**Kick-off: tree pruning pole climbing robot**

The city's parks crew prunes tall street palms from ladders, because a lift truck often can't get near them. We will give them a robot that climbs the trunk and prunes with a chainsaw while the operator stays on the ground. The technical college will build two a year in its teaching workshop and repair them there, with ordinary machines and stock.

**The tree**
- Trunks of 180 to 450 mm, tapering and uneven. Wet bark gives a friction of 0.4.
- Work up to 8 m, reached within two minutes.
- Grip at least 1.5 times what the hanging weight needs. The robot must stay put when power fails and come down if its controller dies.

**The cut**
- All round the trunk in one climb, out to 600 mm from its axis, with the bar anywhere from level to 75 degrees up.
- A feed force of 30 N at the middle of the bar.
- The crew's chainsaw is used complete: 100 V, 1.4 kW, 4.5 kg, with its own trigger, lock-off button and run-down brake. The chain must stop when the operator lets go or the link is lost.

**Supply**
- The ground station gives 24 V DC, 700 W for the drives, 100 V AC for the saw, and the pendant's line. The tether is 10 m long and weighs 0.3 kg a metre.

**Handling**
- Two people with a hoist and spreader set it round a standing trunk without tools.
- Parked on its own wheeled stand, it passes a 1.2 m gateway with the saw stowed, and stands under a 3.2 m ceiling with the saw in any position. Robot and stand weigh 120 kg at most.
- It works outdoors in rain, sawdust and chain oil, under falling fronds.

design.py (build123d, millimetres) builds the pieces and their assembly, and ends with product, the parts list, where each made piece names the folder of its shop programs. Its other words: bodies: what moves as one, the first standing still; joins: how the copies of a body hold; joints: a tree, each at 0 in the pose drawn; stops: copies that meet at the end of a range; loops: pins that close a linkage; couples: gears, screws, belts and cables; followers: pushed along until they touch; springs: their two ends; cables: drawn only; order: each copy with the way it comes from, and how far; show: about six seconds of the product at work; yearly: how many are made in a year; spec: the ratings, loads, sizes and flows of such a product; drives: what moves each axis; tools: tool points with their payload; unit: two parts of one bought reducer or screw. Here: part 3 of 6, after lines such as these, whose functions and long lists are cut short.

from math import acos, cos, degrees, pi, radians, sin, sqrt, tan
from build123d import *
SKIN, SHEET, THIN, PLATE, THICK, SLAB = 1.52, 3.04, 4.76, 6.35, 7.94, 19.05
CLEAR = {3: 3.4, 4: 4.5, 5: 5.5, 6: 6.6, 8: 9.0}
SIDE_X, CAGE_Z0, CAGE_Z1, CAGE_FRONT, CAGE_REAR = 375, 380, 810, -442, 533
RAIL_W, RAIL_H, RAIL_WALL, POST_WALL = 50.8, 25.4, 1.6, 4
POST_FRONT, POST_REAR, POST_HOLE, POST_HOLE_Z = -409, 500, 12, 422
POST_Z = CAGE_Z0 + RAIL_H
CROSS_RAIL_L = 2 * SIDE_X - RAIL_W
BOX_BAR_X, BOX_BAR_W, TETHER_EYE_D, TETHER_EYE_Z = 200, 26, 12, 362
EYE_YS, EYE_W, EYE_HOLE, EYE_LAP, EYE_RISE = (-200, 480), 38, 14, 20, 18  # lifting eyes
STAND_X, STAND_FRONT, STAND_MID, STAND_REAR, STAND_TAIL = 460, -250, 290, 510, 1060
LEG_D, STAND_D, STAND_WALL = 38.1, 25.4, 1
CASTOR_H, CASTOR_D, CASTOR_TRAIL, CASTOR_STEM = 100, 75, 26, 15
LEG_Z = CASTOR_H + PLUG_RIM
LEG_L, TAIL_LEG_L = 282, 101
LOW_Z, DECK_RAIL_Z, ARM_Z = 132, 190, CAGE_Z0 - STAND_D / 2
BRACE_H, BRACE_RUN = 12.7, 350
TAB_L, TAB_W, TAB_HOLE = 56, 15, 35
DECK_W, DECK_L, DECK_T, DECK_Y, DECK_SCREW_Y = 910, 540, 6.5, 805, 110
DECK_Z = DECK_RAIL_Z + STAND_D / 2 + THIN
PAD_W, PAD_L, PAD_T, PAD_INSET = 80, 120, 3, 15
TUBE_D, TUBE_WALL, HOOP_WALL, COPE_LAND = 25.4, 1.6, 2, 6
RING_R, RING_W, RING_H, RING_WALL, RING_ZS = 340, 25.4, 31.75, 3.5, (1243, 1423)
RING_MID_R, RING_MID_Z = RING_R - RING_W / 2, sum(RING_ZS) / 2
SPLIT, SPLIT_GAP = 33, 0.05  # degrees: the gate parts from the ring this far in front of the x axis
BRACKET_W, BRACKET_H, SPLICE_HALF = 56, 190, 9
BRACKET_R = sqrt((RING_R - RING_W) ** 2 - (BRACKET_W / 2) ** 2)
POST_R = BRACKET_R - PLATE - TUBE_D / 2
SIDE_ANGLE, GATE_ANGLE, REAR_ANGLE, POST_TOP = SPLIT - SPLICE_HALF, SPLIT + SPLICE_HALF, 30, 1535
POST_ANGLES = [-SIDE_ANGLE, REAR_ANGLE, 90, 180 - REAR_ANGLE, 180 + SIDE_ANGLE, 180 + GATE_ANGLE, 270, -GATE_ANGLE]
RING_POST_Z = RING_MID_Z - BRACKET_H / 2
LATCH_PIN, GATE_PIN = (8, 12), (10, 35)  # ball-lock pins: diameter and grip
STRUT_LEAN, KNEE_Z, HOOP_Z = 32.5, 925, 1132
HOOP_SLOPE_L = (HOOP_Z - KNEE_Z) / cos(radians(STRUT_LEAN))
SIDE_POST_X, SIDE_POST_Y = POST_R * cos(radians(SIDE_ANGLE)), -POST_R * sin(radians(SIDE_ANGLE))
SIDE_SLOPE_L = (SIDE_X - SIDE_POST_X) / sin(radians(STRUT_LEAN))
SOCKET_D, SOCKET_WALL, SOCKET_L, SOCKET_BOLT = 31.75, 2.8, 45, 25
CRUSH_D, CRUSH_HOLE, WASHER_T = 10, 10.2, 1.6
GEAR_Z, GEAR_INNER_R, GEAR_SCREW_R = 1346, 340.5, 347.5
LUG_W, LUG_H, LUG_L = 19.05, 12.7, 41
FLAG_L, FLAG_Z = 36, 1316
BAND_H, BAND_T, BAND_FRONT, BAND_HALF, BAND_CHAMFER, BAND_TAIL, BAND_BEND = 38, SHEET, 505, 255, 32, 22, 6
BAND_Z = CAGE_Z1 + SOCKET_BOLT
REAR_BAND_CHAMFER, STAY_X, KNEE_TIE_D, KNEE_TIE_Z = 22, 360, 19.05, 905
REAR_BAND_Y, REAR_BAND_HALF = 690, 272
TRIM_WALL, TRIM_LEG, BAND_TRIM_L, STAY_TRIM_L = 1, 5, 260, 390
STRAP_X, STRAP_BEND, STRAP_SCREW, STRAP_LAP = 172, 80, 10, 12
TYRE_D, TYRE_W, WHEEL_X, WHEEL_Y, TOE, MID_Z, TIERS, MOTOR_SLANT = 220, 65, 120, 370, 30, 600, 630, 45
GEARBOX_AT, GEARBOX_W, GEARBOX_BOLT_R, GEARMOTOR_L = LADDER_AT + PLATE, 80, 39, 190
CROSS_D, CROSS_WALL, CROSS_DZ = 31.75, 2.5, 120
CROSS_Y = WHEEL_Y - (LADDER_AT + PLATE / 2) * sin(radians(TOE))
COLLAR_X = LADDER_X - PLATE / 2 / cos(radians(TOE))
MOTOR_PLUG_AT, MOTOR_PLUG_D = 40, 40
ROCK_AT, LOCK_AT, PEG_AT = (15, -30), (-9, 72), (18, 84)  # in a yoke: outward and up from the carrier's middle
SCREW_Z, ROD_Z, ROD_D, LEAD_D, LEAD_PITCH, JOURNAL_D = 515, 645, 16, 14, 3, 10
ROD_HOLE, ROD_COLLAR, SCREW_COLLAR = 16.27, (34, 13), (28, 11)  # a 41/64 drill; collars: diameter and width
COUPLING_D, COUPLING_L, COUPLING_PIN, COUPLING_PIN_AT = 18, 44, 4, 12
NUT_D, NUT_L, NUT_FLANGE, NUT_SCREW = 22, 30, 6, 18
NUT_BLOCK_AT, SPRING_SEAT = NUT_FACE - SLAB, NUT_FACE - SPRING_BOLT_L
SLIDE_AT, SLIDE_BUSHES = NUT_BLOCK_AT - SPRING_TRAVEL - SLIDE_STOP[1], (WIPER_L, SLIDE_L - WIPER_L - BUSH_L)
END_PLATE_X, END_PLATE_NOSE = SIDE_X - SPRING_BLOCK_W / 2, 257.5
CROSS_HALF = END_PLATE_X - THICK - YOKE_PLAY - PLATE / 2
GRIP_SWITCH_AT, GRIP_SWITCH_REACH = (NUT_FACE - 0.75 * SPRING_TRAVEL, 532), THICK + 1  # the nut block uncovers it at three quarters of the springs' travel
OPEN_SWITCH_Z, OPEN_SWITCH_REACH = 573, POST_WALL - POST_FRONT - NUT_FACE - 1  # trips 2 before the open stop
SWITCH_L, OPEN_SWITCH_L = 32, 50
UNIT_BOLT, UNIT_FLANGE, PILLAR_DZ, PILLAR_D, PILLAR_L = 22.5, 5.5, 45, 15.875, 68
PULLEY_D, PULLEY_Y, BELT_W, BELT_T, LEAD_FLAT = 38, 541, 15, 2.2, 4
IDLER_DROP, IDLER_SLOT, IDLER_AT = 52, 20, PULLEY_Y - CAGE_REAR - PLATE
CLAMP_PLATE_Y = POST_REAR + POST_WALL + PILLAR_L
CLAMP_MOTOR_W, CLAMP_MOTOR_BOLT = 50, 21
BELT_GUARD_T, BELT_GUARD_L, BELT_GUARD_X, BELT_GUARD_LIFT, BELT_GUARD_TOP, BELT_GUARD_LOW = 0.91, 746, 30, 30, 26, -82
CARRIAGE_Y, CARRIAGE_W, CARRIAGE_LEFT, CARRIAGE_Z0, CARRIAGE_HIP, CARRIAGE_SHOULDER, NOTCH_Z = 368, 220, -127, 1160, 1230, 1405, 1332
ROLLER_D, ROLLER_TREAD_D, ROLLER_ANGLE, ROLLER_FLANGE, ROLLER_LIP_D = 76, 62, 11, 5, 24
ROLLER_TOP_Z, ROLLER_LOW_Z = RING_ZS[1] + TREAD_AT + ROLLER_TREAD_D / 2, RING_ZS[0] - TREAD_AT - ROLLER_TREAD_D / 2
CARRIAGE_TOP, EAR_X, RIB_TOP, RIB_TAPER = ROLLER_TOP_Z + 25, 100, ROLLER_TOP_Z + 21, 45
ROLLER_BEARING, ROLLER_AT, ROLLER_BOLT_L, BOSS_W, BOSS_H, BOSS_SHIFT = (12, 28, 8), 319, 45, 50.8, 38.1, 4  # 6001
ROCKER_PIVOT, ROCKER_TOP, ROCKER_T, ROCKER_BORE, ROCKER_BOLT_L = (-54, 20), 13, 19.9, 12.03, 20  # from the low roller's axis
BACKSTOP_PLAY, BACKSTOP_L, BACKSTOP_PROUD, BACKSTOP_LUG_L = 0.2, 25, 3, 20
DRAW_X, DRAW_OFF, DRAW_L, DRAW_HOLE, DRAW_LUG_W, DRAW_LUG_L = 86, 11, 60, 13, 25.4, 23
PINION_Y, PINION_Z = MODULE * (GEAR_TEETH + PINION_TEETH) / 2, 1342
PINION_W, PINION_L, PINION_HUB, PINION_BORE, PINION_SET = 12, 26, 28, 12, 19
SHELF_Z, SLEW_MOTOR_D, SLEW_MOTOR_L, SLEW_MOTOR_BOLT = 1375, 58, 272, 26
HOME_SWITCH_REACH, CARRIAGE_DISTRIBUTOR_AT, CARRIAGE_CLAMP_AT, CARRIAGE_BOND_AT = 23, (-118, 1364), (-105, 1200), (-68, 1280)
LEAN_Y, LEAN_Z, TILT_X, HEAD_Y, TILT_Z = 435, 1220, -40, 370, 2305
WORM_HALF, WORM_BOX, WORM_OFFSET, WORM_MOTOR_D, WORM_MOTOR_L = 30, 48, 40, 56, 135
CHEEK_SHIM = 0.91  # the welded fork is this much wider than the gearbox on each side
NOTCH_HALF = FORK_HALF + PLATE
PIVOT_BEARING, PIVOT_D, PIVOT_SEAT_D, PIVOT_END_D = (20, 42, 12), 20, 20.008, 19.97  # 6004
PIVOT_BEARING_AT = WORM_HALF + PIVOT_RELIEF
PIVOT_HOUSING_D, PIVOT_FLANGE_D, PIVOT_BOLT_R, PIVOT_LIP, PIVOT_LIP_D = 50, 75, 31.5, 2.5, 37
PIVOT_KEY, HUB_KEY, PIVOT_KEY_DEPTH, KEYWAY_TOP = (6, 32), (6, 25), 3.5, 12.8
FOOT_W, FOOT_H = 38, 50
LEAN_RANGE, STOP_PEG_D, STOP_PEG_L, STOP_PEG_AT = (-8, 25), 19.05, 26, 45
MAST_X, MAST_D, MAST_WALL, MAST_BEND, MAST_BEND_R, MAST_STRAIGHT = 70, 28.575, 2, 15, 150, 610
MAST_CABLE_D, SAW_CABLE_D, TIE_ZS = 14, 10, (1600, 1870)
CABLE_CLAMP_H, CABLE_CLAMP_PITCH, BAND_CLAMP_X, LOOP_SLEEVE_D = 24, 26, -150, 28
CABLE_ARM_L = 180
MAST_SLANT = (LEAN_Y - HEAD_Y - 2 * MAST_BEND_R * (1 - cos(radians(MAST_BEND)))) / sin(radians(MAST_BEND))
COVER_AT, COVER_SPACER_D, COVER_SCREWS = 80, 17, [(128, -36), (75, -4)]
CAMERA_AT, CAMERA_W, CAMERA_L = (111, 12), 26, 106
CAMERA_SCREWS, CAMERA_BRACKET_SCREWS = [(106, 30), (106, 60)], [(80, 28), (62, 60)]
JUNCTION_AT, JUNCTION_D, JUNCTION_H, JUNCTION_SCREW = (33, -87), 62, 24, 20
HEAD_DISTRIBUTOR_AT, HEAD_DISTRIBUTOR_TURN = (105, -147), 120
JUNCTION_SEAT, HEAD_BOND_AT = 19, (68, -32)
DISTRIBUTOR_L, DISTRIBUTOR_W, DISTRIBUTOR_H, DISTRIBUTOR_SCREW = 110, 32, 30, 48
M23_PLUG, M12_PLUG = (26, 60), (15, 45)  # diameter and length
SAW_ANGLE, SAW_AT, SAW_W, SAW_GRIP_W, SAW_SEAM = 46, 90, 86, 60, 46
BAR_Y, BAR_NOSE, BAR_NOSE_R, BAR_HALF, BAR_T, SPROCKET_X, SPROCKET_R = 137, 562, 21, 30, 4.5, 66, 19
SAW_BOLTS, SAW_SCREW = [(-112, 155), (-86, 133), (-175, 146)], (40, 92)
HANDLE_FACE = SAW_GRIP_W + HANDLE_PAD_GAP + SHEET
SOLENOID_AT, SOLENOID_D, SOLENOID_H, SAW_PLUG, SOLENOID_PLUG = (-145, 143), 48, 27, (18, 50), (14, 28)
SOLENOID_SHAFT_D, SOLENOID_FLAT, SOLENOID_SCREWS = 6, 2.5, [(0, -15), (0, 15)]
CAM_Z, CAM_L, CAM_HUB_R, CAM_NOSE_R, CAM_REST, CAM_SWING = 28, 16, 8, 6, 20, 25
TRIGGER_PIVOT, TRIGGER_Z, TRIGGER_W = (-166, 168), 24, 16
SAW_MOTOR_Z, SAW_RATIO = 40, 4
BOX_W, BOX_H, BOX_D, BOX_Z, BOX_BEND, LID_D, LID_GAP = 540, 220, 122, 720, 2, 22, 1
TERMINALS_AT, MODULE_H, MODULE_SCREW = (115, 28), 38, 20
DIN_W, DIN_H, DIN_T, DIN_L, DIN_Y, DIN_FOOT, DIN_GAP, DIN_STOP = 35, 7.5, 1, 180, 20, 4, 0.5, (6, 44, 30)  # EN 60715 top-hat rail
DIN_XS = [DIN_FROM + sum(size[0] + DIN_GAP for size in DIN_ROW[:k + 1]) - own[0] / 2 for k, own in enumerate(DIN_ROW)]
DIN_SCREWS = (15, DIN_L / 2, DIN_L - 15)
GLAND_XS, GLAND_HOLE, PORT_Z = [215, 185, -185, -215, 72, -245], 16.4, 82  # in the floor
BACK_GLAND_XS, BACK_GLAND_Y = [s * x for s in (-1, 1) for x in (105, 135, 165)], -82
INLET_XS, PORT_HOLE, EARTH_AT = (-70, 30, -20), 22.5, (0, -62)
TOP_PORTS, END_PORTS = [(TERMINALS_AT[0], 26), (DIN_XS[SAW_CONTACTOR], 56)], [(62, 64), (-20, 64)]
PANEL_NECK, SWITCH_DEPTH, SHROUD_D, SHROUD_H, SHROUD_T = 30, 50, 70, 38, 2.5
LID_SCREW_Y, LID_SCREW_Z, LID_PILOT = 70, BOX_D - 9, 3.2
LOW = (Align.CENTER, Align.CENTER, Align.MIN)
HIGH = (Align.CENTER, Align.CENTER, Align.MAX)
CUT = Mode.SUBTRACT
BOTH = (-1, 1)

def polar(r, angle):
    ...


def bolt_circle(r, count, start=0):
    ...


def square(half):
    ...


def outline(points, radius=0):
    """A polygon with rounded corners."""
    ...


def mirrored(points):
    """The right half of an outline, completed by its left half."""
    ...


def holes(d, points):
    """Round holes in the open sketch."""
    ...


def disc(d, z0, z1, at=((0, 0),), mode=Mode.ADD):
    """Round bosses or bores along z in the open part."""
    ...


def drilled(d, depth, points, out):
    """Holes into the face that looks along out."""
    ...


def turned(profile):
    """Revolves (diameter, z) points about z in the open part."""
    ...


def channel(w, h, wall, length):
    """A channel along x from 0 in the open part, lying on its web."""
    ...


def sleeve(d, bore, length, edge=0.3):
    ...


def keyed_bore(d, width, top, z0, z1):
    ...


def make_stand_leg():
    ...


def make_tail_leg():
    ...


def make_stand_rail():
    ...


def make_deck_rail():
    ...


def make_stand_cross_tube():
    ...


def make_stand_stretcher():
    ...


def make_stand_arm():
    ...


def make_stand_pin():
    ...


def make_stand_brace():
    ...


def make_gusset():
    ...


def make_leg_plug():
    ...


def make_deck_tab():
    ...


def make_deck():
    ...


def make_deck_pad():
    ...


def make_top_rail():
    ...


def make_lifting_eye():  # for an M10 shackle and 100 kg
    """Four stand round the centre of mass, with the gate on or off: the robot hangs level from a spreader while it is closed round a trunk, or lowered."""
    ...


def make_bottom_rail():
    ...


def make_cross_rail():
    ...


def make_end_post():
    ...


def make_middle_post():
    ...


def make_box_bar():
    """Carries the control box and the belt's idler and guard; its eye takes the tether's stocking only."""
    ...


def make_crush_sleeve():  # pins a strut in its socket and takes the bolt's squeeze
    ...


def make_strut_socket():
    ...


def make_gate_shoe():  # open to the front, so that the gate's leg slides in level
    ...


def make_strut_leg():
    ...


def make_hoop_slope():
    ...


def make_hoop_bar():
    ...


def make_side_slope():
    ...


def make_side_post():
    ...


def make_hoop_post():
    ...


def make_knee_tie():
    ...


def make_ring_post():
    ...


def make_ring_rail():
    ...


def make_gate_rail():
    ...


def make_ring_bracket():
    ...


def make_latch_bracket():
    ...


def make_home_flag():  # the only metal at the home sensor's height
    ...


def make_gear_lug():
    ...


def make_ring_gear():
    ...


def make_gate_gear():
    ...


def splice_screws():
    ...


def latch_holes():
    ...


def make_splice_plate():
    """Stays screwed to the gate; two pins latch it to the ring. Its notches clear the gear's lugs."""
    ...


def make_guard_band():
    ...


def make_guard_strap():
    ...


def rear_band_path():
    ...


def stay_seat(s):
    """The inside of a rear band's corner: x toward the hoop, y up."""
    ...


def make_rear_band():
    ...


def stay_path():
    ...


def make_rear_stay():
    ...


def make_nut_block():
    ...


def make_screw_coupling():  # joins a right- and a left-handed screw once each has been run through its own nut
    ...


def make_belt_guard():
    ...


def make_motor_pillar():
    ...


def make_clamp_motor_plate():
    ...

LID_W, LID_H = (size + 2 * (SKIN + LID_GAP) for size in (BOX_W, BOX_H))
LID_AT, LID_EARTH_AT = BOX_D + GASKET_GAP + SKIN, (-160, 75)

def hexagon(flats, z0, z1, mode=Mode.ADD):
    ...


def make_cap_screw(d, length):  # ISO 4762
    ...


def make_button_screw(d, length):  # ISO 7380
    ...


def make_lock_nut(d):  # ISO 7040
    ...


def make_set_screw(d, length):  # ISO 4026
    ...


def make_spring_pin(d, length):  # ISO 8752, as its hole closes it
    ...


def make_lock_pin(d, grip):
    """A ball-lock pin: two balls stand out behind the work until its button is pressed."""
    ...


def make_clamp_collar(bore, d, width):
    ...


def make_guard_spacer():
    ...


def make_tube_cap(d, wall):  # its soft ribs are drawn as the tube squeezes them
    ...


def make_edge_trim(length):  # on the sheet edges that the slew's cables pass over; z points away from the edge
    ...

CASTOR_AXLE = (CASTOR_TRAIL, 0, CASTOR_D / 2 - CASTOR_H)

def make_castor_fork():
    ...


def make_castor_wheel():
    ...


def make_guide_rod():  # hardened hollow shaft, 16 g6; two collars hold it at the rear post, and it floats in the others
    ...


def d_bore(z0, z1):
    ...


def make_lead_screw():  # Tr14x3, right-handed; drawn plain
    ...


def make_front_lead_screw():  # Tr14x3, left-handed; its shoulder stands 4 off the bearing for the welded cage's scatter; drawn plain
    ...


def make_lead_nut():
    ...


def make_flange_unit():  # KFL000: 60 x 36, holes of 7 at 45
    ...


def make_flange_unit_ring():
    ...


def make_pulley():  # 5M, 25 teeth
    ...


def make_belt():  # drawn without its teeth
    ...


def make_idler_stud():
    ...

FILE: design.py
def make_idler_wheel():
    with BuildPart() as p:
        disc(PULLEY_D, 0, BELT_W + 3)
        for z in (0, BELT_W + 2):
            disc(PULLEY_D + 5, z, z + 1)
        disc(12.06, 0, BELT_W + 3, mode=CUT)
    return p.part


def make_clamp_motor():
    with BuildPart() as p:
        with BuildSketch():
            RectangleRounded(64, 64, 8)
        extrude(amount=CLAMP_MOTOR_W)
        with Locations(Plane((-32, -10, 26), z_dir=(-1, 0, 0))):
            Cylinder(21, 105, align=LOW)
        with BuildSketch(Plane((-137, -10, 26), z_dir=(-1, 0, 0))):  # spindle for winding the clamp open without power
            RegularPolygon(4, 6, major_radius=False)
        extrude(amount=14)
        disc(18.1, 0, CLAMP_MOTOR_W, mode=CUT)
        disc(36.4, 17.9, 32.1, mode=CUT)
        disc(5, 0, 10, square(CLAMP_MOTOR_BOLT), CUT)
    return p.part


def make_clamp_motor_output():
    with BuildPart() as p:
        disc(18, 0.5, CLAMP_MOTOR_W)
        disc(36, 18, 32)
        d_bore(0, CLAMP_MOTOR_W)
    return p.part


def make_slew_motor():
    with BuildPart() as p:
        with BuildSketch():
            RectangleRounded(66, 66, 6)
            holes(CLEAR[5], square(SLEW_MOTOR_BOLT))
        extrude(amount=6)
        turned([(0, -4), (32, -4), (32, 0), (SLEW_MOTOR_D, 0), (SLEW_MOTOR_D, 95), (52, 95), (52, 105), (SLEW_MOTOR_D, 105), (SLEW_MOTOR_D, 228),
                (55, 229), (SLEW_MOTOR_D, 230), (SLEW_MOTOR_D, SLEW_MOTOR_L - 3), (52, SLEW_MOTOR_L), (0, SLEW_MOTOR_L)])
        disc(PINION_BORE + 0.1, -4, 20, mode=CUT)
        disc(40.2, 19.9, 30.1, mode=CUT)
    return p.part


def make_slew_motor_shaft():
    end = PINION_Z - SHELF_Z - PLATE
    with BuildPart() as p:
        disc(PINION_BORE - 0.02, end, 20)
        disc(40, 20, 30)
        with Locations((-PINION_BORE / 2, 0, end)):
            Box(2, PINION_BORE, PINION_L, align=LOW, mode=CUT)
    return p.part


def make_pivot_motor():
    with BuildPart() as p:
        extrude(outline([(-WORM_BOX, -WORM_BOX), (70, -WORM_BOX), (70, WORM_BOX), (-WORM_BOX, WORM_BOX)], 14), WORM_HALF, both=True)
        with Locations(Plane((WORM_OFFSET, 10 - WORM_BOX, 0), z_dir=(0, -1, 0))):
            Cylinder(WORM_MOTOR_D / 2, WORM_MOTOR_L + 10, align=LOW)
        fillet(p.edges().sort_by(Axis.Y)[0], 10)
        with Locations(Plane((14, -220, 20), z_dir=(0, 1, 0))):  # spindle and knob for winding it by hand
            Cylinder(3.5, 220 - WORM_BOX, align=LOW)
            Cylinder(7, 7, align=LOW)
        disc(26.6, -WORM_HALF, WORM_HALF, mode=CUT)
        disc(66.4, -10.1, 10.1, mode=CUT)
        for s in BOTH:
            drilled(36, 1, [(0, 0, s * WORM_HALF)], (0, 0, s))
            drilled(5, 12, [(x, y, s * WORM_HALF) for x, y in bolt_circle(PIVOT_BOLT_R, 4, 45)], (0, 0, s))
    return p.part


def make_pivot_motor_output():
    with BuildPart() as p:
        disc(26.5, -WORM_HALF, WORM_HALF)
        disc(66, -10, 10)
        keyed_bore(PIVOT_D + 0.04, PIVOT_KEY[0], KEYWAY_TOP, -PIVOT_BEARING_AT, PIVOT_BEARING_AT)
    return p.part


def make_proximity_switch(reach, length=SWITCH_L):  # M8x1
    with BuildPart() as p:
        disc(8, -reach, length - reach)
        hexagon(13, 0, 4)
    return p.part


def make_camera():
    with BuildPart() as p:
        with BuildSketch(Plane.XZ):
            RectangleRounded(CAMERA_W, CAMERA_W, 4)
        extrude(amount=30 - CAMERA_L)
        drilled(4, 7, [(x - CAMERA_AT[0], y - CAMERA_AT[1], CAMERA_W / 2) for x, y in CAMERA_SCREWS], (0, 0, 1))
    return p.part


def make_camera_lens():
    with BuildPart() as p:
        turned([(0, 0), (26, 0), (34, 5), (34, 28), (30, 30), (24, 30), (20, 26), (0, 26)])
    return p.part


def sunk_holes(apart, high):
    screws = [(k * apart, 0) for k in BOTH]
    disc(CLEAR[4], 0, high, screws, CUT)
    disc(8, JUNCTION_SEAT, high, screws, CUT)


def make_junction_box():
    with BuildPart() as p:
        Cylinder(JUNCTION_D / 2, JUNCTION_H, align=LOW)
        fillet(p.edges().sort_by(Axis.Z)[-1], 6)
        sunk_holes(JUNCTION_SCREW, JUNCTION_H)
    return p.part


# Each socket's plug, mouth and the way it faces: control cable in and out, slew, lean, home sensor; control cable, tilt, camera, solenoid
SOCKETS = [[(M23_PLUG, (-DISTRIBUTOR_L / 2, 0, DISTRIBUTOR_H / 2), (-1, 0, 0)), (M23_PLUG, (-26, 0, DISTRIBUTOR_H), (0, 0, 1)),
            (M12_PLUG, (DISTRIBUTOR_L / 2, 0, DISTRIBUTOR_H / 2), (1, 0, 0)), *[(M12_PLUG, (x, 0, DISTRIBUTOR_H), (0, 0, 1)) for x in (4, 30)]],
           [(M23_PLUG, (*polar(JUNCTION_D / 2, -55), DISTRIBUTOR_H / 2), (*polar(1, -55), 0)),
            *[(M12_PLUG, (*polar(JUNCTION_SCREW, a), DISTRIBUTOR_H), (0, 0, 1)) for a in (130, 50, -90)]]]


def plugged(sockets):
    """The plug of each lead, in its socket of the open part."""
    for (d, length), mouth, out in sockets:
        with Locations(Plane(mouth, z_dir=out).offset(length)):
            Cylinder(d / 2 - 1.5, length + 4, align=HIGH)
        with Locations(Plane(mouth, z_dir=out).offset(0.7 * length)):
            Cylinder(d / 2, 0.6 * length, align=HIGH)


def make_distributor():
    with BuildPart() as p:
        Box(DISTRIBUTOR_L, DISTRIBUTOR_W, DISTRIBUTOR_H, align=LOW)
        fillet(p.edges().filter_by(Axis.Z), 3)
        plugged(SOCKETS[0])
        sunk_holes(DISTRIBUTOR_SCREW, DISTRIBUTOR_H)
    return p.part


def make_head_distributor():
    with BuildPart() as p:
        Cylinder(JUNCTION_D / 2, DISTRIBUTOR_H, align=LOW)
        fillet(p.edges().sort_by(Axis.Z)[-1], 2)
        plugged(SOCKETS[1])
        sunk_holes(JUNCTION_SCREW, DISTRIBUTOR_H)
    return p.part


def make_line_plug(d, length):
    """A plug in its trailing socket."""
    half = [(0, 0), (0.6 * d, 0), (d, 0.2 * length), (d, length / 2 - 0.5), (d - 1, length / 2 - 0.5)]
    with BuildPart() as p:
        turned([*half, *[(across, length - z) for across, z in half[::-1]]])
    return p.part


def make_solenoid():
    with BuildPart() as p:
        Cylinder(SOLENOID_D / 2, SOLENOID_H, align=LOW)
        chamfer(p.edges().sort_by(Axis.Z)[-1], 2)
        disc(26, SOLENOID_H - 2, SOLENOID_H, mode=CUT)
        disc(SOLENOID_SHAFT_D + 0.05, 0, SOLENOID_H, mode=CUT)
        disc(36.4, 14.9, 20.1, mode=CUT)
        disc(4, 0, 8, SOLENOID_SCREWS, CUT)
    return p.part


def make_solenoid_shaft():
    end = CAM_Z - HANDLE_FACE - 1
    with BuildPart() as p:
        disc(SOLENOID_SHAFT_D - 0.02, end, SOLENOID_H)
        disc(36, 15, 20)
        with Locations((-SOLENOID_FLAT, 0, end)):
            Box(2, SOLENOID_SHAFT_D, 12, align=(Align.MAX, Align.CENTER, Align.MIN), mode=CUT)
    return p.part


def electric_module(w, h, fins):
    """A chassis-mounted unit with ribs and terminals on top and two M4 holes underneath."""
    with BuildPart() as p:
        Box(w, h, MODULE_H, align=LOW)
        with Locations((0, 0, MODULE_H)):
            with GridLocations(w / (fins + 1), 0, fins, 1):
                Box(3, h / 2, 16, mode=CUT)
        disc(4, 0, 9, [(k * MODULE_SCREW, 0) for k in BOTH], CUT)
    return p.part


def make_motor_driver():
    return electric_module(62, 60, 7)


def make_main_fuse():
    return electric_module(70, 40, 2)


def make_terminal_block():
    return electric_module(54, 40, 8)


def make_fuse_block():
    return electric_module(85, 62, 5)


def make_din_rail():
    with BuildPart() as p:
        channel(27, DIN_H, DIN_T, DIN_L)
        with Locations(*[(DIN_L / 2, k * (DIN_W / 2 - 2), DIN_H) for k in BOTH]):
            Box(DIN_L, 4, DIN_T, align=HIGH)
        disc(CLEAR[4], 0, DIN_T, [(x, 0) for x in DIN_SCREWS], CUT)
    return p.part


def make_rail_unit(w, h, deep):
    """Snaps on the top-hat rail; its leads come from above and below."""
    hook = DIN_H - DIN_T - DIN_FOOT
    with BuildPart() as p:
        extrude(Plane.YZ * outline(mirrored([(DIN_W / 2, hook + DIN_T), (DIN_W / 2, hook), (DIN_W / 2 - 0.6, hook), (DIN_W / 2 + 0.5, 0), (h / 2, 0),
                                             (h / 2, 0.85 * deep), (h / 4, 0.85 * deep), (h / 4, deep)])), w / 2, both=True)
    return p.part


def panel_part(profile):
    """A round fitting with an M22 neck through the box's wall; z points out of the box."""
    with BuildPart() as p:
        turned([(0, -PANEL_NECK), (19, -PANEL_NECK), (19, -12), (22, -12), (22, 0), *profile])
    return p.part


def make_inlet():
    return panel_part([(32, 0), (32, 4), (26, 4), (26, 18), (21, 18), (21, 6), (0, 6)])


def make_stop_button():
    return panel_part([(30, 0), (30, 10), (20, 10), (20, 18), (40, 18), (40, 25), (28, 30), (0, 31)])


def make_stop_shroud():  # keeps falling branches off the button
    with BuildPart() as p:
        turned([(PORT_HOLE, 0), (SHROUD_D - 14, 0), (SHROUD_D, SHROUD_H), (SHROUD_D - 2 * SHROUD_T, SHROUD_H), (SHROUD_D - 18, SHROUD_T), (PORT_HOLE, SHROUD_T)])
    return p.part


def make_saw_key_switch():  # drawn with its key out
    with BuildPart() as p:
        add(panel_part([(30, 0), (30, 10), (24, 12), (24, 22), (0, 22)]))
        with Locations((0, 0, 22)):
            Box(9, 2.4, 30, mode=CUT)
    return p.part


def make_contact_block():  # clipped to a switch's neck from inside the box
    with BuildPart() as p:
        with Locations((0, 0, -SWITCH_DEPTH)):
            Box(40, 30, SWITCH_DEPTH - 12, align=LOW)
        disc(19, -PANEL_NECK, 0, mode=CUT)
    return p.part


def make_breather():
    with BuildPart() as p:
        turned([(0, -12), (22, -12), (22, 0), (28, 0), (28, 5), (24, 8), (0, 8)])
    return p.part


# ---------------------------------------------------------------- chainsaw (bought whole)
CORD_EXIT = Plane((-215, 158, 32), (0, 1, 0), (-1, 0, 0)).location


def make_saw_housing():
    body = outline([(-62, 80), (142, 58), (150, 192), (40, 216), (-48, 224), (-62, 180)], 16)
    grip = outline([(-200, 92), (-30, 80), (-30, 220), (-135, 213), (-220, 180)], 20)
    with BuildPart() as p:
        extrude(body, SAW_W)
        fillet(p.edges().group_by(Axis.Z)[0], 12)
        fillet(p.edges().group_by(Axis.Z)[-1], 5)
        with BuildPart() as handle:
            with BuildSketch(Plane.XY.offset(SHEET)):
                add(grip)
                add(outline([(-184, 118), (-70, 116), (-68, 176), (-135, 170), (-186, 152)], 12), mode=CUT)
            extrude(amount=SAW_GRIP_W - SHEET)
            fillet(handle.edges().group_by(Axis.Z)[0] + handle.edges().group_by(Axis.Z)[-1], 5)
        extrude(Plane.XY.offset(12) * outline([(68, 200), (92, 196), (102, 240), (76, 246)], 9), 64)  # hand guard
        extrude(Plane.XY.offset(3) * outline([(-56, 102), (40, 102), (48, 108), (76, 108), (84, 76), (134, 72), (140, 184), (-44, 210), (-56, 176)], 3), SAW_W - 6, mode=CUT)
        with Locations(*[(x, 190, 0) for x in range(-30, 30, 9)]):
            Box(4, 22, 8, mode=CUT)  # vents
        extrude(Plane.XY.offset(SAW_W) * outline([(-52, 150), (-24, 144), (0, 202), (-46, 210), (-55, 178)], 6), -1.5, mode=CUT)  # scoop behind the cover
        extrude(Plane.XY.offset(SAW_W) * outline([(-50, 100), (-43, 98), (-28, 132), (-35, 135)], 3), -1.5, mode=CUT)  # oil window
        extrude(Plane.XY.offset(SAW_GRIP_W) * outline([(-124, 182), (-68, 186), (-68, 208), (-118, 204)], 6), -1.5, mode=CUT)  # the grip's inlay
        with BuildSketch(Plane.XY.offset(SAW_SEAM)):  # seam of the two shells
            for shell in (body, grip):
                offset(shell, 1, mode=Mode.ADD)
            for shell in (body, grip):
                offset(shell, -1, mode=CUT)
        extrude(amount=1, mode=CUT)
        disc(10.1, SAW_W - 4, SAW_W, [(SPROCKET_X, BAR_Y)], CUT)
        disc(10, SAW_W - 2, SAW_W, [(128, 78)], CUT)
        disc(7, SAW_W - 2, SAW_W - 0.3, [(128, 78)])  # screw head
        extrude(Plane.XY.offset(TRIGGER_Z - 0.2) * outline([(-176, 150), (-119, 150), (-119, 187), (-176, 179)]), TRIGGER_W + 0.4, mode=CUT)
        disc(5.2, TRIGGER_Z - 4.2, TRIGGER_Z + TRIGGER_W + 4.2, [TRIGGER_PIVOT], CUT)
        disc(6, 0, 15, [SAW_SCREW], CUT)  # a threaded insert is set in the housing here
    return p.part


def make_saw_cover():
    with BuildPart() as p:
        extrude(outline([(-44, 86), (100, 80), (147, 100), (151, 194), (14, 208)], 12), 18)
        fillet(p.edges().group_by(Axis.Z)[-1], 6)
        with Locations((110, BAR_Y, 0)):
            Box(160, 80, 12, align=LOW, mode=CUT)
        extrude(Plane.XY.offset(17) * outline([(-18, 100), (66, 96), (70, 186), (24, 190)], 6), 1, mode=CUT)
    return p.part


def make_saw_knob():
    with BuildPart() as p:
        Cylinder(20, 8, align=LOW)
        fillet(p.edges().sort_by(Axis.Z)[-1], 3)
        disc(8, 0, 8, bolt_circle(22, 8), CUT)
    return p.part


def make_saw_tension_lever():
    with BuildPart() as p:
        with BuildSketch():
            add(outline([(98, 104), (136, 106), (140, 150), (122, 156), (120, 176), (98, 174)], 7))
            holes(44, [(90, BAR_Y)])
        extrude(amount=4)
    return p.part


def make_saw_front_handle():
    with BuildPart() as p:
        extrude(outline([(-20, 218), (10, 216), (10, 250), (-20, 250)], 9), SAW_W - 18)
        add(Pos(0, 0, -12) * make_saw_housing(), mode=CUT)
    return p.part


def make_saw_cord_sleeve():
    with BuildPart() as p:
        turned([(9, -6), (17, -6), (12, 40), (9, 40)])
        add(CORD_EXIT.inverse() * make_saw_housing(), mode=CUT)
    return p.part


def make_saw_trigger():  # its own spring returns it, which opens the saw's switch and closes its run-down brake
    low = SOLENOID_AT[1] + polar(CAM_L, CAM_REST)[1] + CAM_NOSE_R
    with BuildPart() as p:
        extrude(Plane.XY.offset(TRIGGER_Z) * outline([(-172, 162), (-142, low), (-124, low), (-124, 176), (-172, 174)], 3), TRIGGER_W)
        disc(5, TRIGGER_Z - 4, TRIGGER_Z + TRIGGER_W + 4, [TRIGGER_PIVOT])
    return p.part


def bar_outline(grow):
    """The chain's path round sprocket, bar and nose."""
    tail, waist, nose = SPROCKET_R + 0.5 + grow, BAR_HALF + grow, BAR_NOSE_R + grow
    with BuildSketch() as face:
        with BuildLine():
            for k in BOTH:
                ThreePointArc((SPROCKET_X, k * tail), (300, k * waist), (BAR_NOSE, k * nose))
            ThreePointArc((BAR_NOSE, nose), (BAR_NOSE + nose, 0), (BAR_NOSE, -nose))
            ThreePointArc((SPROCKET_X, tail), (SPROCKET_X - tail, 0), (SPROCKET_X, -tail))
        make_face()
    return face.sketch


def make_saw_bar():
    with BuildPart() as p:
        with BuildSketch():
            add(bar_outline(0))
            Rectangle(2 * (SPROCKET_X + SPROCKET_R + 4), 100, mode=CUT)
            holes(5, [(BAR_NOSE - 62, 0)])
            holes(3, [(BAR_NOSE + x, y) for x, y in bolt_circle(9, 4)])
        extrude(amount=BAR_T)
    return p.part


def make_saw_chain():  # 3/8 inch low profile
    with BuildPart() as p:
        with BuildSketch():
            back = bar_outline(4)
            add(back)
            path, cutter = back.wire(), outline([(-5, -2), (5, -1), (5, 1), (-5, 2)])
            with Locations(*[Pos(path @ (k / 28)) * Rot(0, 0, Vector(1, 0).get_signed_angle(path % (k / 28), Vector(0, 0, 1))) for k in range(28)]):
                add(cutter)
            add(bar_outline(0), mode=CUT)
        extrude(amount=BAR_T)
    return p.part

def make_saw_spindle():  # bevel gear and chain sprocket
    with BuildPart() as p:
        turned([(0, 47), (40, 47), (54, 49), (54, 56), (20, 56), (20, SAW_W - 3.1), (10, SAW_W - 3.1), (10, SAW_W + 8), (0, SAW_W + 8)])
        extrude(Plane.XY.offset(SAW_W + 0.1) * outline([polar(SPROCKET_R - 7 * (k % 2), 30 * k) for k in range(12)]), BAR_T)
    return p.part


def make_saw_stator():
    with BuildPart() as p:
        with BuildSketch():
            RectangleRounded(70, 2 * (SAW_MOTOR_Z - 3), 18)
        extrude(amount=80)
        disc(42, 4, 76, mode=CUT)
        disc(60, 64, 76, mode=CUT)
        disc(8.1, 0, 80, mode=CUT)
        with Locations((0, 0, 11), (0, 0, 70)):
            Box(70, 30, 10, mode=CUT)
    return p.part


def make_saw_armature():  # commutator, core, fan and bevel pinion
    with BuildPart() as p:
        turned([(0, 0), (8, 0), (8, 4.1), (24, 4.1), (24, 16), (36, 18), (41, 24), (41, 58), (30, 63), (12, 66), (57, 66), (57, 74),
                (12, 74), (12, 75.9), (8, 75.9), (8, 88), (17, 88), (12.6, 96), (0, 96)])
    return p.part


def make_saw_oil_tank():
    with BuildPart() as p:
        extrude(outline([(98, 82), (130, 80), (134, 178), (98, 182)], 8), 70)
    return p.part


# ---------------------------------------------------------------- where things stand
RIGHT, BACK, UP = Vector(1, 0, 0), Vector(0, 1, 0), Vector(0, 0, 1)
FLIP = Rot(180, 0, 0)


def at(origin, x, z):
    return Plane(origin, x, z).location


def lift(z):
    return Pos(0, 0, z)


def axle_way(s):
    return Vector(s * cos(radians(TOE)), sin(radians(TOE)), 0)


def off_trunk(s):
    return Vector(s * sin(radians(TOE)), -cos(radians(TOE)), 0)


def motor_way(s, tier):
    return off_trunk(s) * cos(radians(MOTOR_SLANT)) - UP * tier * sin(radians(MOTOR_SLANT))


HALVES = [Rot(0, 0, 0), Rot(0, 0, 180)]  # front, rear
CORNERS = [(half, s) for half in HALVES for s in BOTH]  # front left, front right, rear right, rear left
LEGS = [(s, y) for y in (STAND_FRONT, STAND_REAR, STAND_TAIL) for s in BOTH]
CASTORS = [Pos(s * STAND_X, y, CASTOR_H) * Rot(0, 0, 50) for s, y in LEGS]
TABS = [at((s * STAND_X, DECK_Y + k * DECK_SCREW_Y, DECK_Z - THIN), -RIGHT * s, UP) for s, k in square(1)]
STRUTS = [at((s * SIDE_X, y, CAGE_Z1), UP, -BACK * s) for y in (-POST_R, POST_R, SIDE_POST_Y) for s in BOTH]
SLOPES = [strut * Pos(KNEE_Z - CAGE_Z1, 0) * Rot(0, 0, STRUT_LEAN) for strut in STRUTS]
STRUT_PINS = [strut * Pos(SOCKET_BOLT, SOCKET_D / 2) * Rot(90, 0, 0) for strut in STRUTS]
STRUT_BOLTS = [pin * lift(SOCKET_D + BAND_T) for pin in STRUT_PINS[2:]]
STAYS = [lift(BAND_Z) * stay_seat(s).location for s in BOTH]
STAY_SLOPE = Edge.make_line(*stay_path()[1:3])
STAY_TRIMS = [stay * at(STAY_SLOPE @ 0.5 + UP * k * BAND_H / 2, STAY_SLOPE % 0.5, UP * k) for stay in STAYS for k in BOTH]
BAND_TRIMS = [at((s * x, y, BAND_Z + BAND_H / 2), along, UP) for s in BOTH
              for x, y, along in ((BAND_TRIM_L / 2 + 1, REAR_BAND_Y - BAND_T / 2, RIGHT), (rear_band_path()[1][0], POST_REAR, BACK))]
STRAP_SCREWS = [*[at((s * STRAP_X + k * STRAP_SCREW, -BAND_FRONT, BAND_Z), UP, -BACK) for s, k in square(1)],
                *[stay * at((-BAND_T, 0, k * STRAP_SCREW), UP, -RIGHT) for stay in STAYS for k in BOTH]]
POST_ENDS = [*[Pos(*polar(POST_R, a), POST_TOP) for a in POST_ANGLES], *[Pos(*polar(POST_R, a), RING_POST_Z) * FLIP for a in POST_ANGLES[1::2]]]
RING_TIERS = [lift(RING_ZS[0]) * Rot(0, 180, 0), lift(RING_ZS[1])]  # the lower rail's tread faces down
BRACKETS = [Rot(0, 0, a) * at((BRACKET_R, 0, RING_MID_Z), -BACK, -RIGHT) for a in POST_ANGLES]
SPLICES = [Rot(0, 0, -SIDE_ANGLE) * lift(RING_MID_Z), Rot(0, 0, 180 + SIDE_ANGLE) * lift(RING_MID_Z) * FLIP]
WHEELS = [half * at((s * WHEEL_X, -WHEEL_Y, MID_Z + tier * TIERS / 2), motor_way(s, tier), axle_way(s)) for half, s in CORNERS for tier in BOTH]
MOTOR_PLUGS = [half * at((s * WHEEL_X, -WHEEL_Y, MID_Z), off_trunk(s), axle_way(s)) * Pos(MOTOR_PLUG_AT, 0, GEARBOX_AT) for half, s in CORNERS]
COLLARS = [half * at((s * COLLAR_X, -CROSS_Y, MID_Z + k * CROSS_DZ), -RIGHT * s, -UP * s) for half, s in CORNERS for k in BOTH]
ROCK_PINS, LOCK_PINS, PEGS = ([half * at((s * (CROSS_HALF - PLATE / 2), -CROSS_Y - out, MID_Z + up), BACK, -RIGHT * s) for half, s in CORNERS]
                              for out, up in (ROCK_AT, LOCK_AT, PEG_AT))
PACKS = [half * at((s * SIDE_X, 0, SCREW_Z), RIGHT, -BACK) for half, s in CORNERS]
SLIDES = [half * at((s * SIDE_X, -SLIDE_AT, ROD_Z), RIGHT * s, -BACK) for half, s in CORNERS]
LEADS = [at((s * SIDE_X, 0, SCREW_Z), -RIGHT, BACK) for s in BOTH]
RODS = [at((s * SIDE_X, 0, ROD_Z), -UP, BACK) for s in BOTH]
UNITS = [lead * end for end in (lift(POST_FRONT - POST_WALL) * FLIP, lift(POST_REAR + POST_WALL)) for lead in LEADS]
UNIT_BOLTS = [unit * Pos(0, k * UNIT_BOLT) for unit in UNITS for k in BOTH]
IDLER = at((BOX_BAR_X, CAGE_REAR + PLATE, SCREW_Z - IDLER_DROP), RIGHT, BACK)
CLAMP_PLATE = LEADS[0] * lift(CLAMP_PLATE_Y)
GRIP_SWITCHES = [at((s * (END_PLATE_X - THICK), *GRIP_SWITCH_AT), UP, -RIGHT * s) for s in BOTH]
OPEN_SWITCH = at((SIDE_X, POST_FRONT - POST_WALL, OPEN_SWITCH_Z), RIGHT, -BACK)
GUARD_SPACERS = [at((s * BOX_BAR_X, CAGE_REAR + PLATE, SCREW_Z), RIGHT, BACK) for s in BOTH]
ROLLERS = [Rot(0, 0, a) * at((0, ROLLER_AT, z), UP, BACK) for a, z in ((-ROLLER_ANGLE, ROLLER_TOP_Z), (ROLLER_ANGLE, ROLLER_TOP_Z), (0, ROLLER_LOW_Z))]
ROCKER = at((0, CARRIAGE_Y, ROLLER_LOW_Z), RIGHT, -BACK)
ROCKER_HINGE, DRAW = ROCKER * Pos(ROCKER_PIVOT), Pos(DRAW_X, CARRIAGE_Y - DRAW_OFF, ROLLER_LOW_Z + ROCKER_TOP + DRAW_L)
HOME_SWITCH = at((0, CARRIAGE_Y + PLATE, FLAG_Z), RIGHT, BACK)
BACKSTOP = Pos(0, CARRIAGE_Y - DRAW_OFF, ROLLER_LOW_Z - ROCKER_TOP - BACKSTOP_PLAY)
RIB = at((0, CARRIAGE_Y + PLATE, RIB_TOP), -UP, RIGHT)
SLEW_MOTOR = Pos(0, PINION_Y, SHELF_Z + PLATE) * Rot(0, 0, -90)
PINION = Pos(0, PINION_Y, PINION_Z) * Rot(0, 0, -90)
LEAN, TILT = at((0, LEAN_Y, LEAN_Z), UP, RIGHT), at((TILT_X, HEAD_Y, TILT_Z), RIGHT, -BACK)
PIVOT_SIDES = [pivot * end for pivot in (LEAN, TILT) for end in (FLIP, Pos())]  # lean left, lean right, tilt rear, tilt front
PIVOT_ENDS = [side * lift(CHEEK_SHIM) for side in PIVOT_SIDES[:2]] + PIVOT_SIDES[2:]
LEAN_STOPS = [LEAN * Rot(0, 0, -end) * at((STOP_PEG_AT, -k * (FOOT_W + STOP_PEG_D) / 2, s * NOTCH_HALF), UP * s, RIGHT) for s in BOTH for k, end in zip(BOTH, LEAN_RANGE)]
SLANT = Pos(-MAST_X, LEAN_Y - MAST_BEND_R, LEAN_Z + FOOT_H + MAST_STRAIGHT) * Rot(MAST_BEND, 0, 0) * Pos(0, MAST_BEND_R)
TIES = [*[Pos(-MAST_X, LEAN_Y, z) for z in TIE_ZS], SLANT * lift(MAST_SLANT - 10)]
CRADLE = TILT * Rot(0, 0, SAW_ANGLE)
SAW = CRADLE * lift(SAW_AT)
SOLENOID, CAM = SAW * Pos(*SOLENOID_AT, HANDLE_FACE), SAW * Pos(*SOLENOID_AT, CAM_Z) * Rot(0, 0, CAM_REST)
CORD_PLUG, LEAD_PLUG = SAW * at((-172, -70, 0), UP, (-5, 4, 0)), SAW * at((-183, 28, 10), UP, (2, 5, 0))
SPINDLE, SAW_MOTOR = SAW * Pos(SPROCKET_X, BAR_Y), SAW * at((-52, BAR_Y, SAW_MOTOR_Z), BACK, RIGHT)
CAMERA = TILT * Pos(*CAMERA_AT, COVER_AT + THIN - CAMERA_W / 2)
JUNCTIONS = [at((CARRIAGE_DISTRIBUTOR_AT[0], CARRIAGE_Y + PLATE, CARRIAGE_DISTRIBUTOR_AT[1]), UP, BACK),  # two distributors, and the saw's junction box
             TILT * at((*HEAD_DISTRIBUTOR_AT, -WORM_HALF - PLATE), -RIGHT, -UP) * Rot(0, 0, HEAD_DISTRIBUTOR_TURN), TILT * Pos(*JUNCTION_AT, WORM_HALF + PLATE)]
CABLE_ARM = at((CARRIAGE_CLAMP_AT[0], CARRIAGE_Y + PLATE, CARRIAGE_CLAMP_AT[1]), RIGHT, BACK)
CABLE_CLAMPS = [at((BAND_CLAMP_X, REAR_BAND_Y, BAND_Z), RIGHT, BACK), CABLE_ARM * lift(CABLE_ARM_L)]
BONDS = [at((CARRIAGE_BOND_AT[0], CARRIAGE_Y + PLATE, CARRIAGE_BOND_AT[1]), UP, BACK), TILT * at((*HEAD_BOND_AT, WORM_HALF + PLATE), -BACK, UP)]
BOX = at((0, CAGE_REAR + PLATE, BOX_Z), -RIGHT, BACK)
GLANDS, INLETS = ([BOX * at((x, -BOX_H / 2, PORT_Z), UP, -BACK) for x in xs] for xs in (GLAND_XS, INLET_XS))
BACK_GLANDS = [BOX * Pos(x, BACK_GLAND_Y) * FLIP for x in BACK_GLAND_XS]
MAST_PORTS = [BOX * at((x, BOX_H / 2, z), RIGHT, BACK) for x, z in TOP_PORTS]
SWITCH_PORTS, BREATHER_PORTS = ([BOX * at((s * BOX_W / 2, y, z), BACK, RIGHT * s) for y, z in END_PORTS] for s in BOTH)
SWITCHES = [SWITCH_PORTS[0] * lift(SHROUD_T), SWITCH_PORTS[1]]  # stop button, saw key
DIN_SEATS = [BOX * Pos(x, DIN_Y, SKIN + DIN_FOOT) for x in DIN_XS]
EARTHS = [BOX * Pos(EARTH_AT) * Rot(0, 0, 90), BOX * lift(LID_AT) * FLIP * Pos(LID_EARTH_AT)]
LID_SCREWS = [BOX * at((s * LID_W / 2, k * LID_SCREW_Y, LID_SCREW_Z), UP, RIGHT * s) for s, k in square(1)]


def each(piece, places):
    return [place * piece for place in places]


if __name__ == "__main__":
    assembly = Compound(children=[
        *each(make_stand_leg(), [at((s * STAND_X, y, LEG_Z), UP, BACK) for s, y in LEGS[:4]]),  # Stand leg
        *each(make_tail_leg(), [at((s * STAND_X, y, LEG_Z), UP, BACK) for s, y in LEGS[4:]]),  # Tail leg
        *each(make_stand_rail(), [at((s * STAND_X, STAND_FRONT, z), BACK, UP) for s in BOTH for z in (LOW_Z, ARM_Z)]),  # Stand rail
        *each(make_deck_rail(), [at((s * STAND_X, STAND_REAR, DECK_RAIL_Z), BACK, UP) for s in BOTH]),  # Deck rail
        *each(make_stand_cross_tube(), [Pos(-STAND_X, y, z) for y, z in ((STAND_FRONT, LOW_Z), (STAND_REAR, DECK_RAIL_Z), (STAND_TAIL, DECK_RAIL_Z))]),  # Stand cross tube
        at((-STAND_X, STAND_MID, LOW_Z), RIGHT, -BACK) * make_stand_stretcher(),  # Stand stretcher-1
        *each(make_stand_arm(), [at((s * STAND_X, y, ARM_Z), -RIGHT * s, UP) for s, y in LEGS[:4]]),  # Stand arm
        *each(make_stand_pin(), [Pos(s * SIDE_X, y, CAGE_Z0 - STAND_D) for s, y in LEGS[:4]]),  # Stand pin
        *each(make_stand_brace(), [at((s * (STAND_X - STAND_D / 2 - BRACE_RUN), STAND_FRONT + STAND_D / 2, LOW_Z), (s, 1, 0), UP * s) for s in BOTH]),  # Stand brace
        *each(make_gusset(), [at((s * (STAND_X - LEG_D / 2), y, z + k * STAND_D / 2), -RIGHT * s, BACK * s * k) * lift(-SKIN / 2)
                              for legs, z, k in ((LEGS[:4], ARM_Z, -1), (LEGS[:2], LOW_Z, 1)) for s, y in legs]),  # Gusset
        *each(make_leg_plug(), CASTORS),  # Leg plug
        *each(make_tube_cap(LEG_D, STAND_WALL), [Pos(s * STAND_X, y, LEG_Z + (TAIL_LEG_L if y == STAND_TAIL else LEG_L)) for s, y in LEGS]),  # Leg cap
        *each(make_castor_fork(), CASTORS),  # Castor fork
        *each(make_castor_wheel(), [c * Pos(CASTOR_AXLE) * Rot(90, 0, 0) for c in CASTORS]),  # Castor wheel
        *each(make_deck_tab(), TABS),  # Deck tab
        Pos(0, DECK_Y, DECK_Z) * make_deck(),  # Deck-1
        *each(make_deck_pad(), [Pos(x * ((DECK_W - PAD_W) / 2 - PAD_INSET), DECK_Y + y * ((DECK_L - PAD_L) / 2 - PAD_INSET), DECK_Z + DECK_T) for x, y in square(1)]),  # Deck pad
        *each(make_button_screw(5, 14), [tab * Pos(TAB_HOLE, 0, THIN + DECK_T) for tab in TABS]),  # Deck screw

        *each(make_bottom_rail(), [at((s * SIDE_X, 0, CAGE_Z0 + RAIL_H / 2), BACK, UP) for s in BOTH]),  # Bottom rail
        *each(make_top_rail(), [at((s * SIDE_X, 0, CAGE_Z1 - RAIL_H / 2), BACK, UP) for s in BOTH]),  # Top rail
        *each(make_lifting_eye(), [at((s * (CROSS_RAIL_L - THIN) / 2, y, CAGE_Z1 + EYE_RISE), BACK, RIGHT) * lift(-THIN / 2) for s in BOTH for y in EYE_YS]),  # Lifting eye
        *each(make_end_post(), [at((s * SIDE_X, y, POST_Z), UP, BACK * y) for y in (POST_FRONT, POST_REAR) for s in BOTH]),  # End post
        *each(make_middle_post(), [at((s * SIDE_X, 0, POST_Z), UP, BACK) for s in BOTH]),  # Middle post
        *each(make_cross_rail(), [Pos(0, CAGE_REAR - RAIL_H / 2, z) for z in (CAGE_Z0 + RAIL_H / 2, CAGE_Z1 - RAIL_H / 2)]),  # Cross rail
        *each(make_box_bar(), [at((s * BOX_BAR_X, CAGE_REAR, BOX_Z), UP, BACK) for s in BOTH]),  # Box bar
        *each(make_strut_socket(), STRUTS[2:]),  # Strut socket
        *each(make_gate_shoe(), [at((s * SIDE_X, SOCKET_D / 2 - POST_R, CAGE_Z1), UP, -BACK) for s in BOTH]),  # Gate shoe

        *each(make_strut_leg(), STRUTS),  # Strut leg
        *each(make_hoop_slope(), SLOPES[:4]),  # Hoop slope
        *each(make_hoop_bar(), [slope * Pos(HOOP_SLOPE_L, 0) * Rot(0, 0, 90 - STRUT_LEAN) for slope in SLOPES[0:4:2]]),  # Hoop bar
        *each(make_side_slope(), SLOPES[4:]),  # Side slope
        *each(make_side_post(), [slope * Pos(SIDE_SLOPE_L, 0) * Rot(0, 0, -STRUT_LEAN) for slope in SLOPES[4:]]),  # Side post
        *each(make_hoop_post(), [at((0, k * POST_R, HOOP_Z), UP, RIGHT) for k in BOTH]),  # Hoop post
        *each(make_ring_post(), [at((*polar(POST_R, a), RING_POST_Z), UP, (*polar(1, a), 0)) for a in POST_ANGLES[1::2]]),  # Ring post
        *each(make_tube_cap(TUBE_D, TUBE_WALL), POST_ENDS),  # Post cap
        *each(make_knee_tie(), [at((s * SIDE_X, SIDE_POST_Y, KNEE_TIE_Z), BACK, UP) for s in BOTH]),  # Knee tie
        *each(make_ring_rail(), [tier * Rot(0, 0, SPLIT_GAP - SPLIT) for tier in RING_TIERS]),  # Ring rail
        *each(make_gate_rail(), [tier * Rot(0, 0, 180 + SPLIT + SPLIT_GAP) for tier in RING_TIERS]),  # Gate rail
        *each(make_ring_bracket(), BRACKETS[1:4] + BRACKETS[5:]),  # Ring bracket
        *each(make_latch_bracket(), BRACKETS[::4]),  # Latch bracket
        at((0, BRACKET_R, FLAG_Z), BACK, UP) * make_home_flag(),  # Home flag-1
        *each(make_gear_lug(), [Rot(0, 0, a) * Pos(BRACKET_R, 0, GEAR_Z - LUG_H / 2) for a in POST_ANGLES]),  # Gear lug
        lift(GEAR_Z) * make_ring_gear(),  # Ring gear-1
        lift(GEAR_Z) * make_gate_gear(),  # Gate gear-1
        *each(make_cap_screw(5, 12), [Pos(*polar(GEAR_SCREW_R, a), GEAR_Z + SHEET) for a in POST_ANGLES]),  # Gear screw
        *each(make_splice_plate(), SPLICES),  # Splice plate
        *each(make_cap_screw(5, 12), [splice * at(mouth, UP, (*polar(1, -2 * SPLICE_HALF), 0)) for splice in SPLICES for mouth in splice_screws()]),  # Splice screw
        *each(make_lock_pin(*LATCH_PIN), [splice * at(mouth, BACK, RIGHT) for splice in SPLICES for mouth in latch_holes()]),  # Latch pin
        *each(make_lock_pin(*GATE_PIN), [pin * lift(SOCKET_D) for pin in STRUT_PINS[:2]]),  # Gate pin
        lift(BAND_Z) * make_guard_band(),  # Guard band-1
        lift(BAND_Z) * make_rear_band(),  # Rear band-1
        *each(make_rear_stay(), STAYS),  # Rear stay
        *each(make_edge_trim(BAND_TRIM_L), BAND_TRIMS),  # Band trim
        *each(make_edge_trim(STAY_TRIM_L), STAY_TRIMS),  # Stay trim
        *each(make_guard_strap(), [at((s * STRAP_X, 0, BAND_Z), BACK, RIGHT) for s in BOTH]),  # Guard strap
        *each(make_button_screw(5, 16), STRAP_SCREWS),  # Strap screw
        *each(make_lock_nut(5), [screw * FLIP * lift(2 * BAND_T) for screw in STRAP_SCREWS]),  # Strap nut
        *each(make_cap_screw(6, 45), STRUT_BOLTS),  # Strut bolt
        *each(make_lock_nut(6), [bolt * FLIP * lift(SOCKET_D + BAND_T + WASHER_T) for bolt in STRUT_BOLTS]),  # Strut nut
        *each(make_crush_sleeve(), STRUT_PINS[2:]),  # Crush sleeve
        *each(sleeve(12, 6.4, WASHER_T, 0), [pin * lift(-WASHER_T) for pin in STRUT_PINS[2:]]),  # Strut washer

        *each(make_guide_rod(), RODS),  # Guide rod
        *each(make_clamp_collar(ROD_D - 0.02, *ROD_COLLAR), [rod * lift(POST_REAR + y) for rod in RODS for y in (-ROD_COLLAR[1], POST_WALL)]),  # Rod collar
        *each(make_lead_screw(), LEADS),  # Lead screw
        *each(make_front_lead_screw(), LEADS),  # Front lead screw
        *each(make_screw_coupling(), [lead * lift(-COUPLING_L / 2) for lead in LEADS]),  # Screw coupling
        *each(make_spring_pin(COUPLING_PIN, COUPLING_D), [lead * at((0, 0, k * COUPLING_PIN_AT), RIGHT, BACK) for lead in LEADS for k in BOTH]),  # Coupling pin
        *each(make_clamp_collar(LEAD_D, *SCREW_COLLAR), [lead * lift(NUT_BLOCK_AT - NUT_FLANGE + NUT_L) for lead in LEADS]),  # Stop collar
        *each(make_flange_unit(), UNITS),  # Flange bearing
        *each(make_flange_unit_ring(), UNITS),  # Flange bearing ring
        *each(sleeve(12, 6.4, WASHER_T, 0), [bolt * lift(UNIT_FLANGE) for bolt in UNIT_BOLTS]),  # Flange bearing washer
        *each(make_cap_screw(6, 18), [bolt * lift(UNIT_FLANGE + WASHER_T) for bolt in UNIT_BOLTS]),  # Flange bearing screw
        *each(make_lock_nut(6), [bolt * FLIP * lift(POST_WALL) for bolt in UNIT_BOLTS]),  # Flange bearing nut
        *each(make_pulley(), [lead * lift(PULLEY_Y) for lead in LEADS]),  # Pulley
        *each(make_set_screw(4, 6), [lead * at((0, LEAD_FLAT + 6, PULLEY_Y + BELT_W + 7), RIGHT, BACK) for lead in LEADS]),  # Pulley set screw
        at((0, PULLEY_Y + 1.5, SCREW_Z), RIGHT, BACK) * make_belt(),  # Belt-1
        IDLER * make_idler_stud(),  # Idler stud-1
        IDLER * lift(IDLER_AT) * make_idler_wheel(),  # Idler wheel-1
        IDLER * FLIP * lift(PLATE) * make_lock_nut(8),  # Idler nut-1
        *each(make_guard_spacer(), GUARD_SPACERS),  # Guard spacer
        at((BELT_GUARD_X, CAGE_REAR + PLATE, SCREW_Z), BACK, RIGHT) * make_belt_guard(),  # Belt guard-1
        *each(make_button_screw(5, 8), [spacer * lift(BELT_GUARD_LIFT + BELT_GUARD_T) for spacer in GUARD_SPACERS]),  # Guard screw
        *each(make_motor_pillar(), [CLAMP_PLATE * Pos(0, k * PILLAR_DZ, -PILLAR_L) for k in BOTH]),  # Motor pillar
        *each(make_cap_screw(6, 16), [CLAMP_PLATE * end * Pos(0, k * PILLAR_DZ) for end in (FLIP * lift(PILLAR_L + POST_WALL), lift(THIN)) for k in BOTH]),  # Pillar screw
        CLAMP_PLATE * make_clamp_motor_plate(),  # Clamp motor plate-1
        CLAMP_PLATE * lift(THIN) * make_clamp_motor(),  # Clamp motor-1
        CLAMP_PLATE * lift(THIN) * make_clamp_motor_output(),  # Clamp motor output-1
        *each(make_cap_screw(5, 12), [CLAMP_PLATE * FLIP * Pos(spot) for spot in square(CLAMP_MOTOR_BOLT)]),  # Clamp motor screw
        *each(make_nut_block(), [pack * lift(NUT_BLOCK_AT) for pack in PACKS]),  # Nut block
        *each(make_lead_nut(), [pack * lift(NUT_BLOCK_AT) * FLIP for pack in PACKS]),  # Lead nut
        *each(make_cap_screw(5, 20), [pack * Pos(0, k * NUT_SCREW, NUT_BLOCK_AT - NUT_FLANGE) * FLIP for pack in PACKS for k in BOTH]),  # Lead nut screw
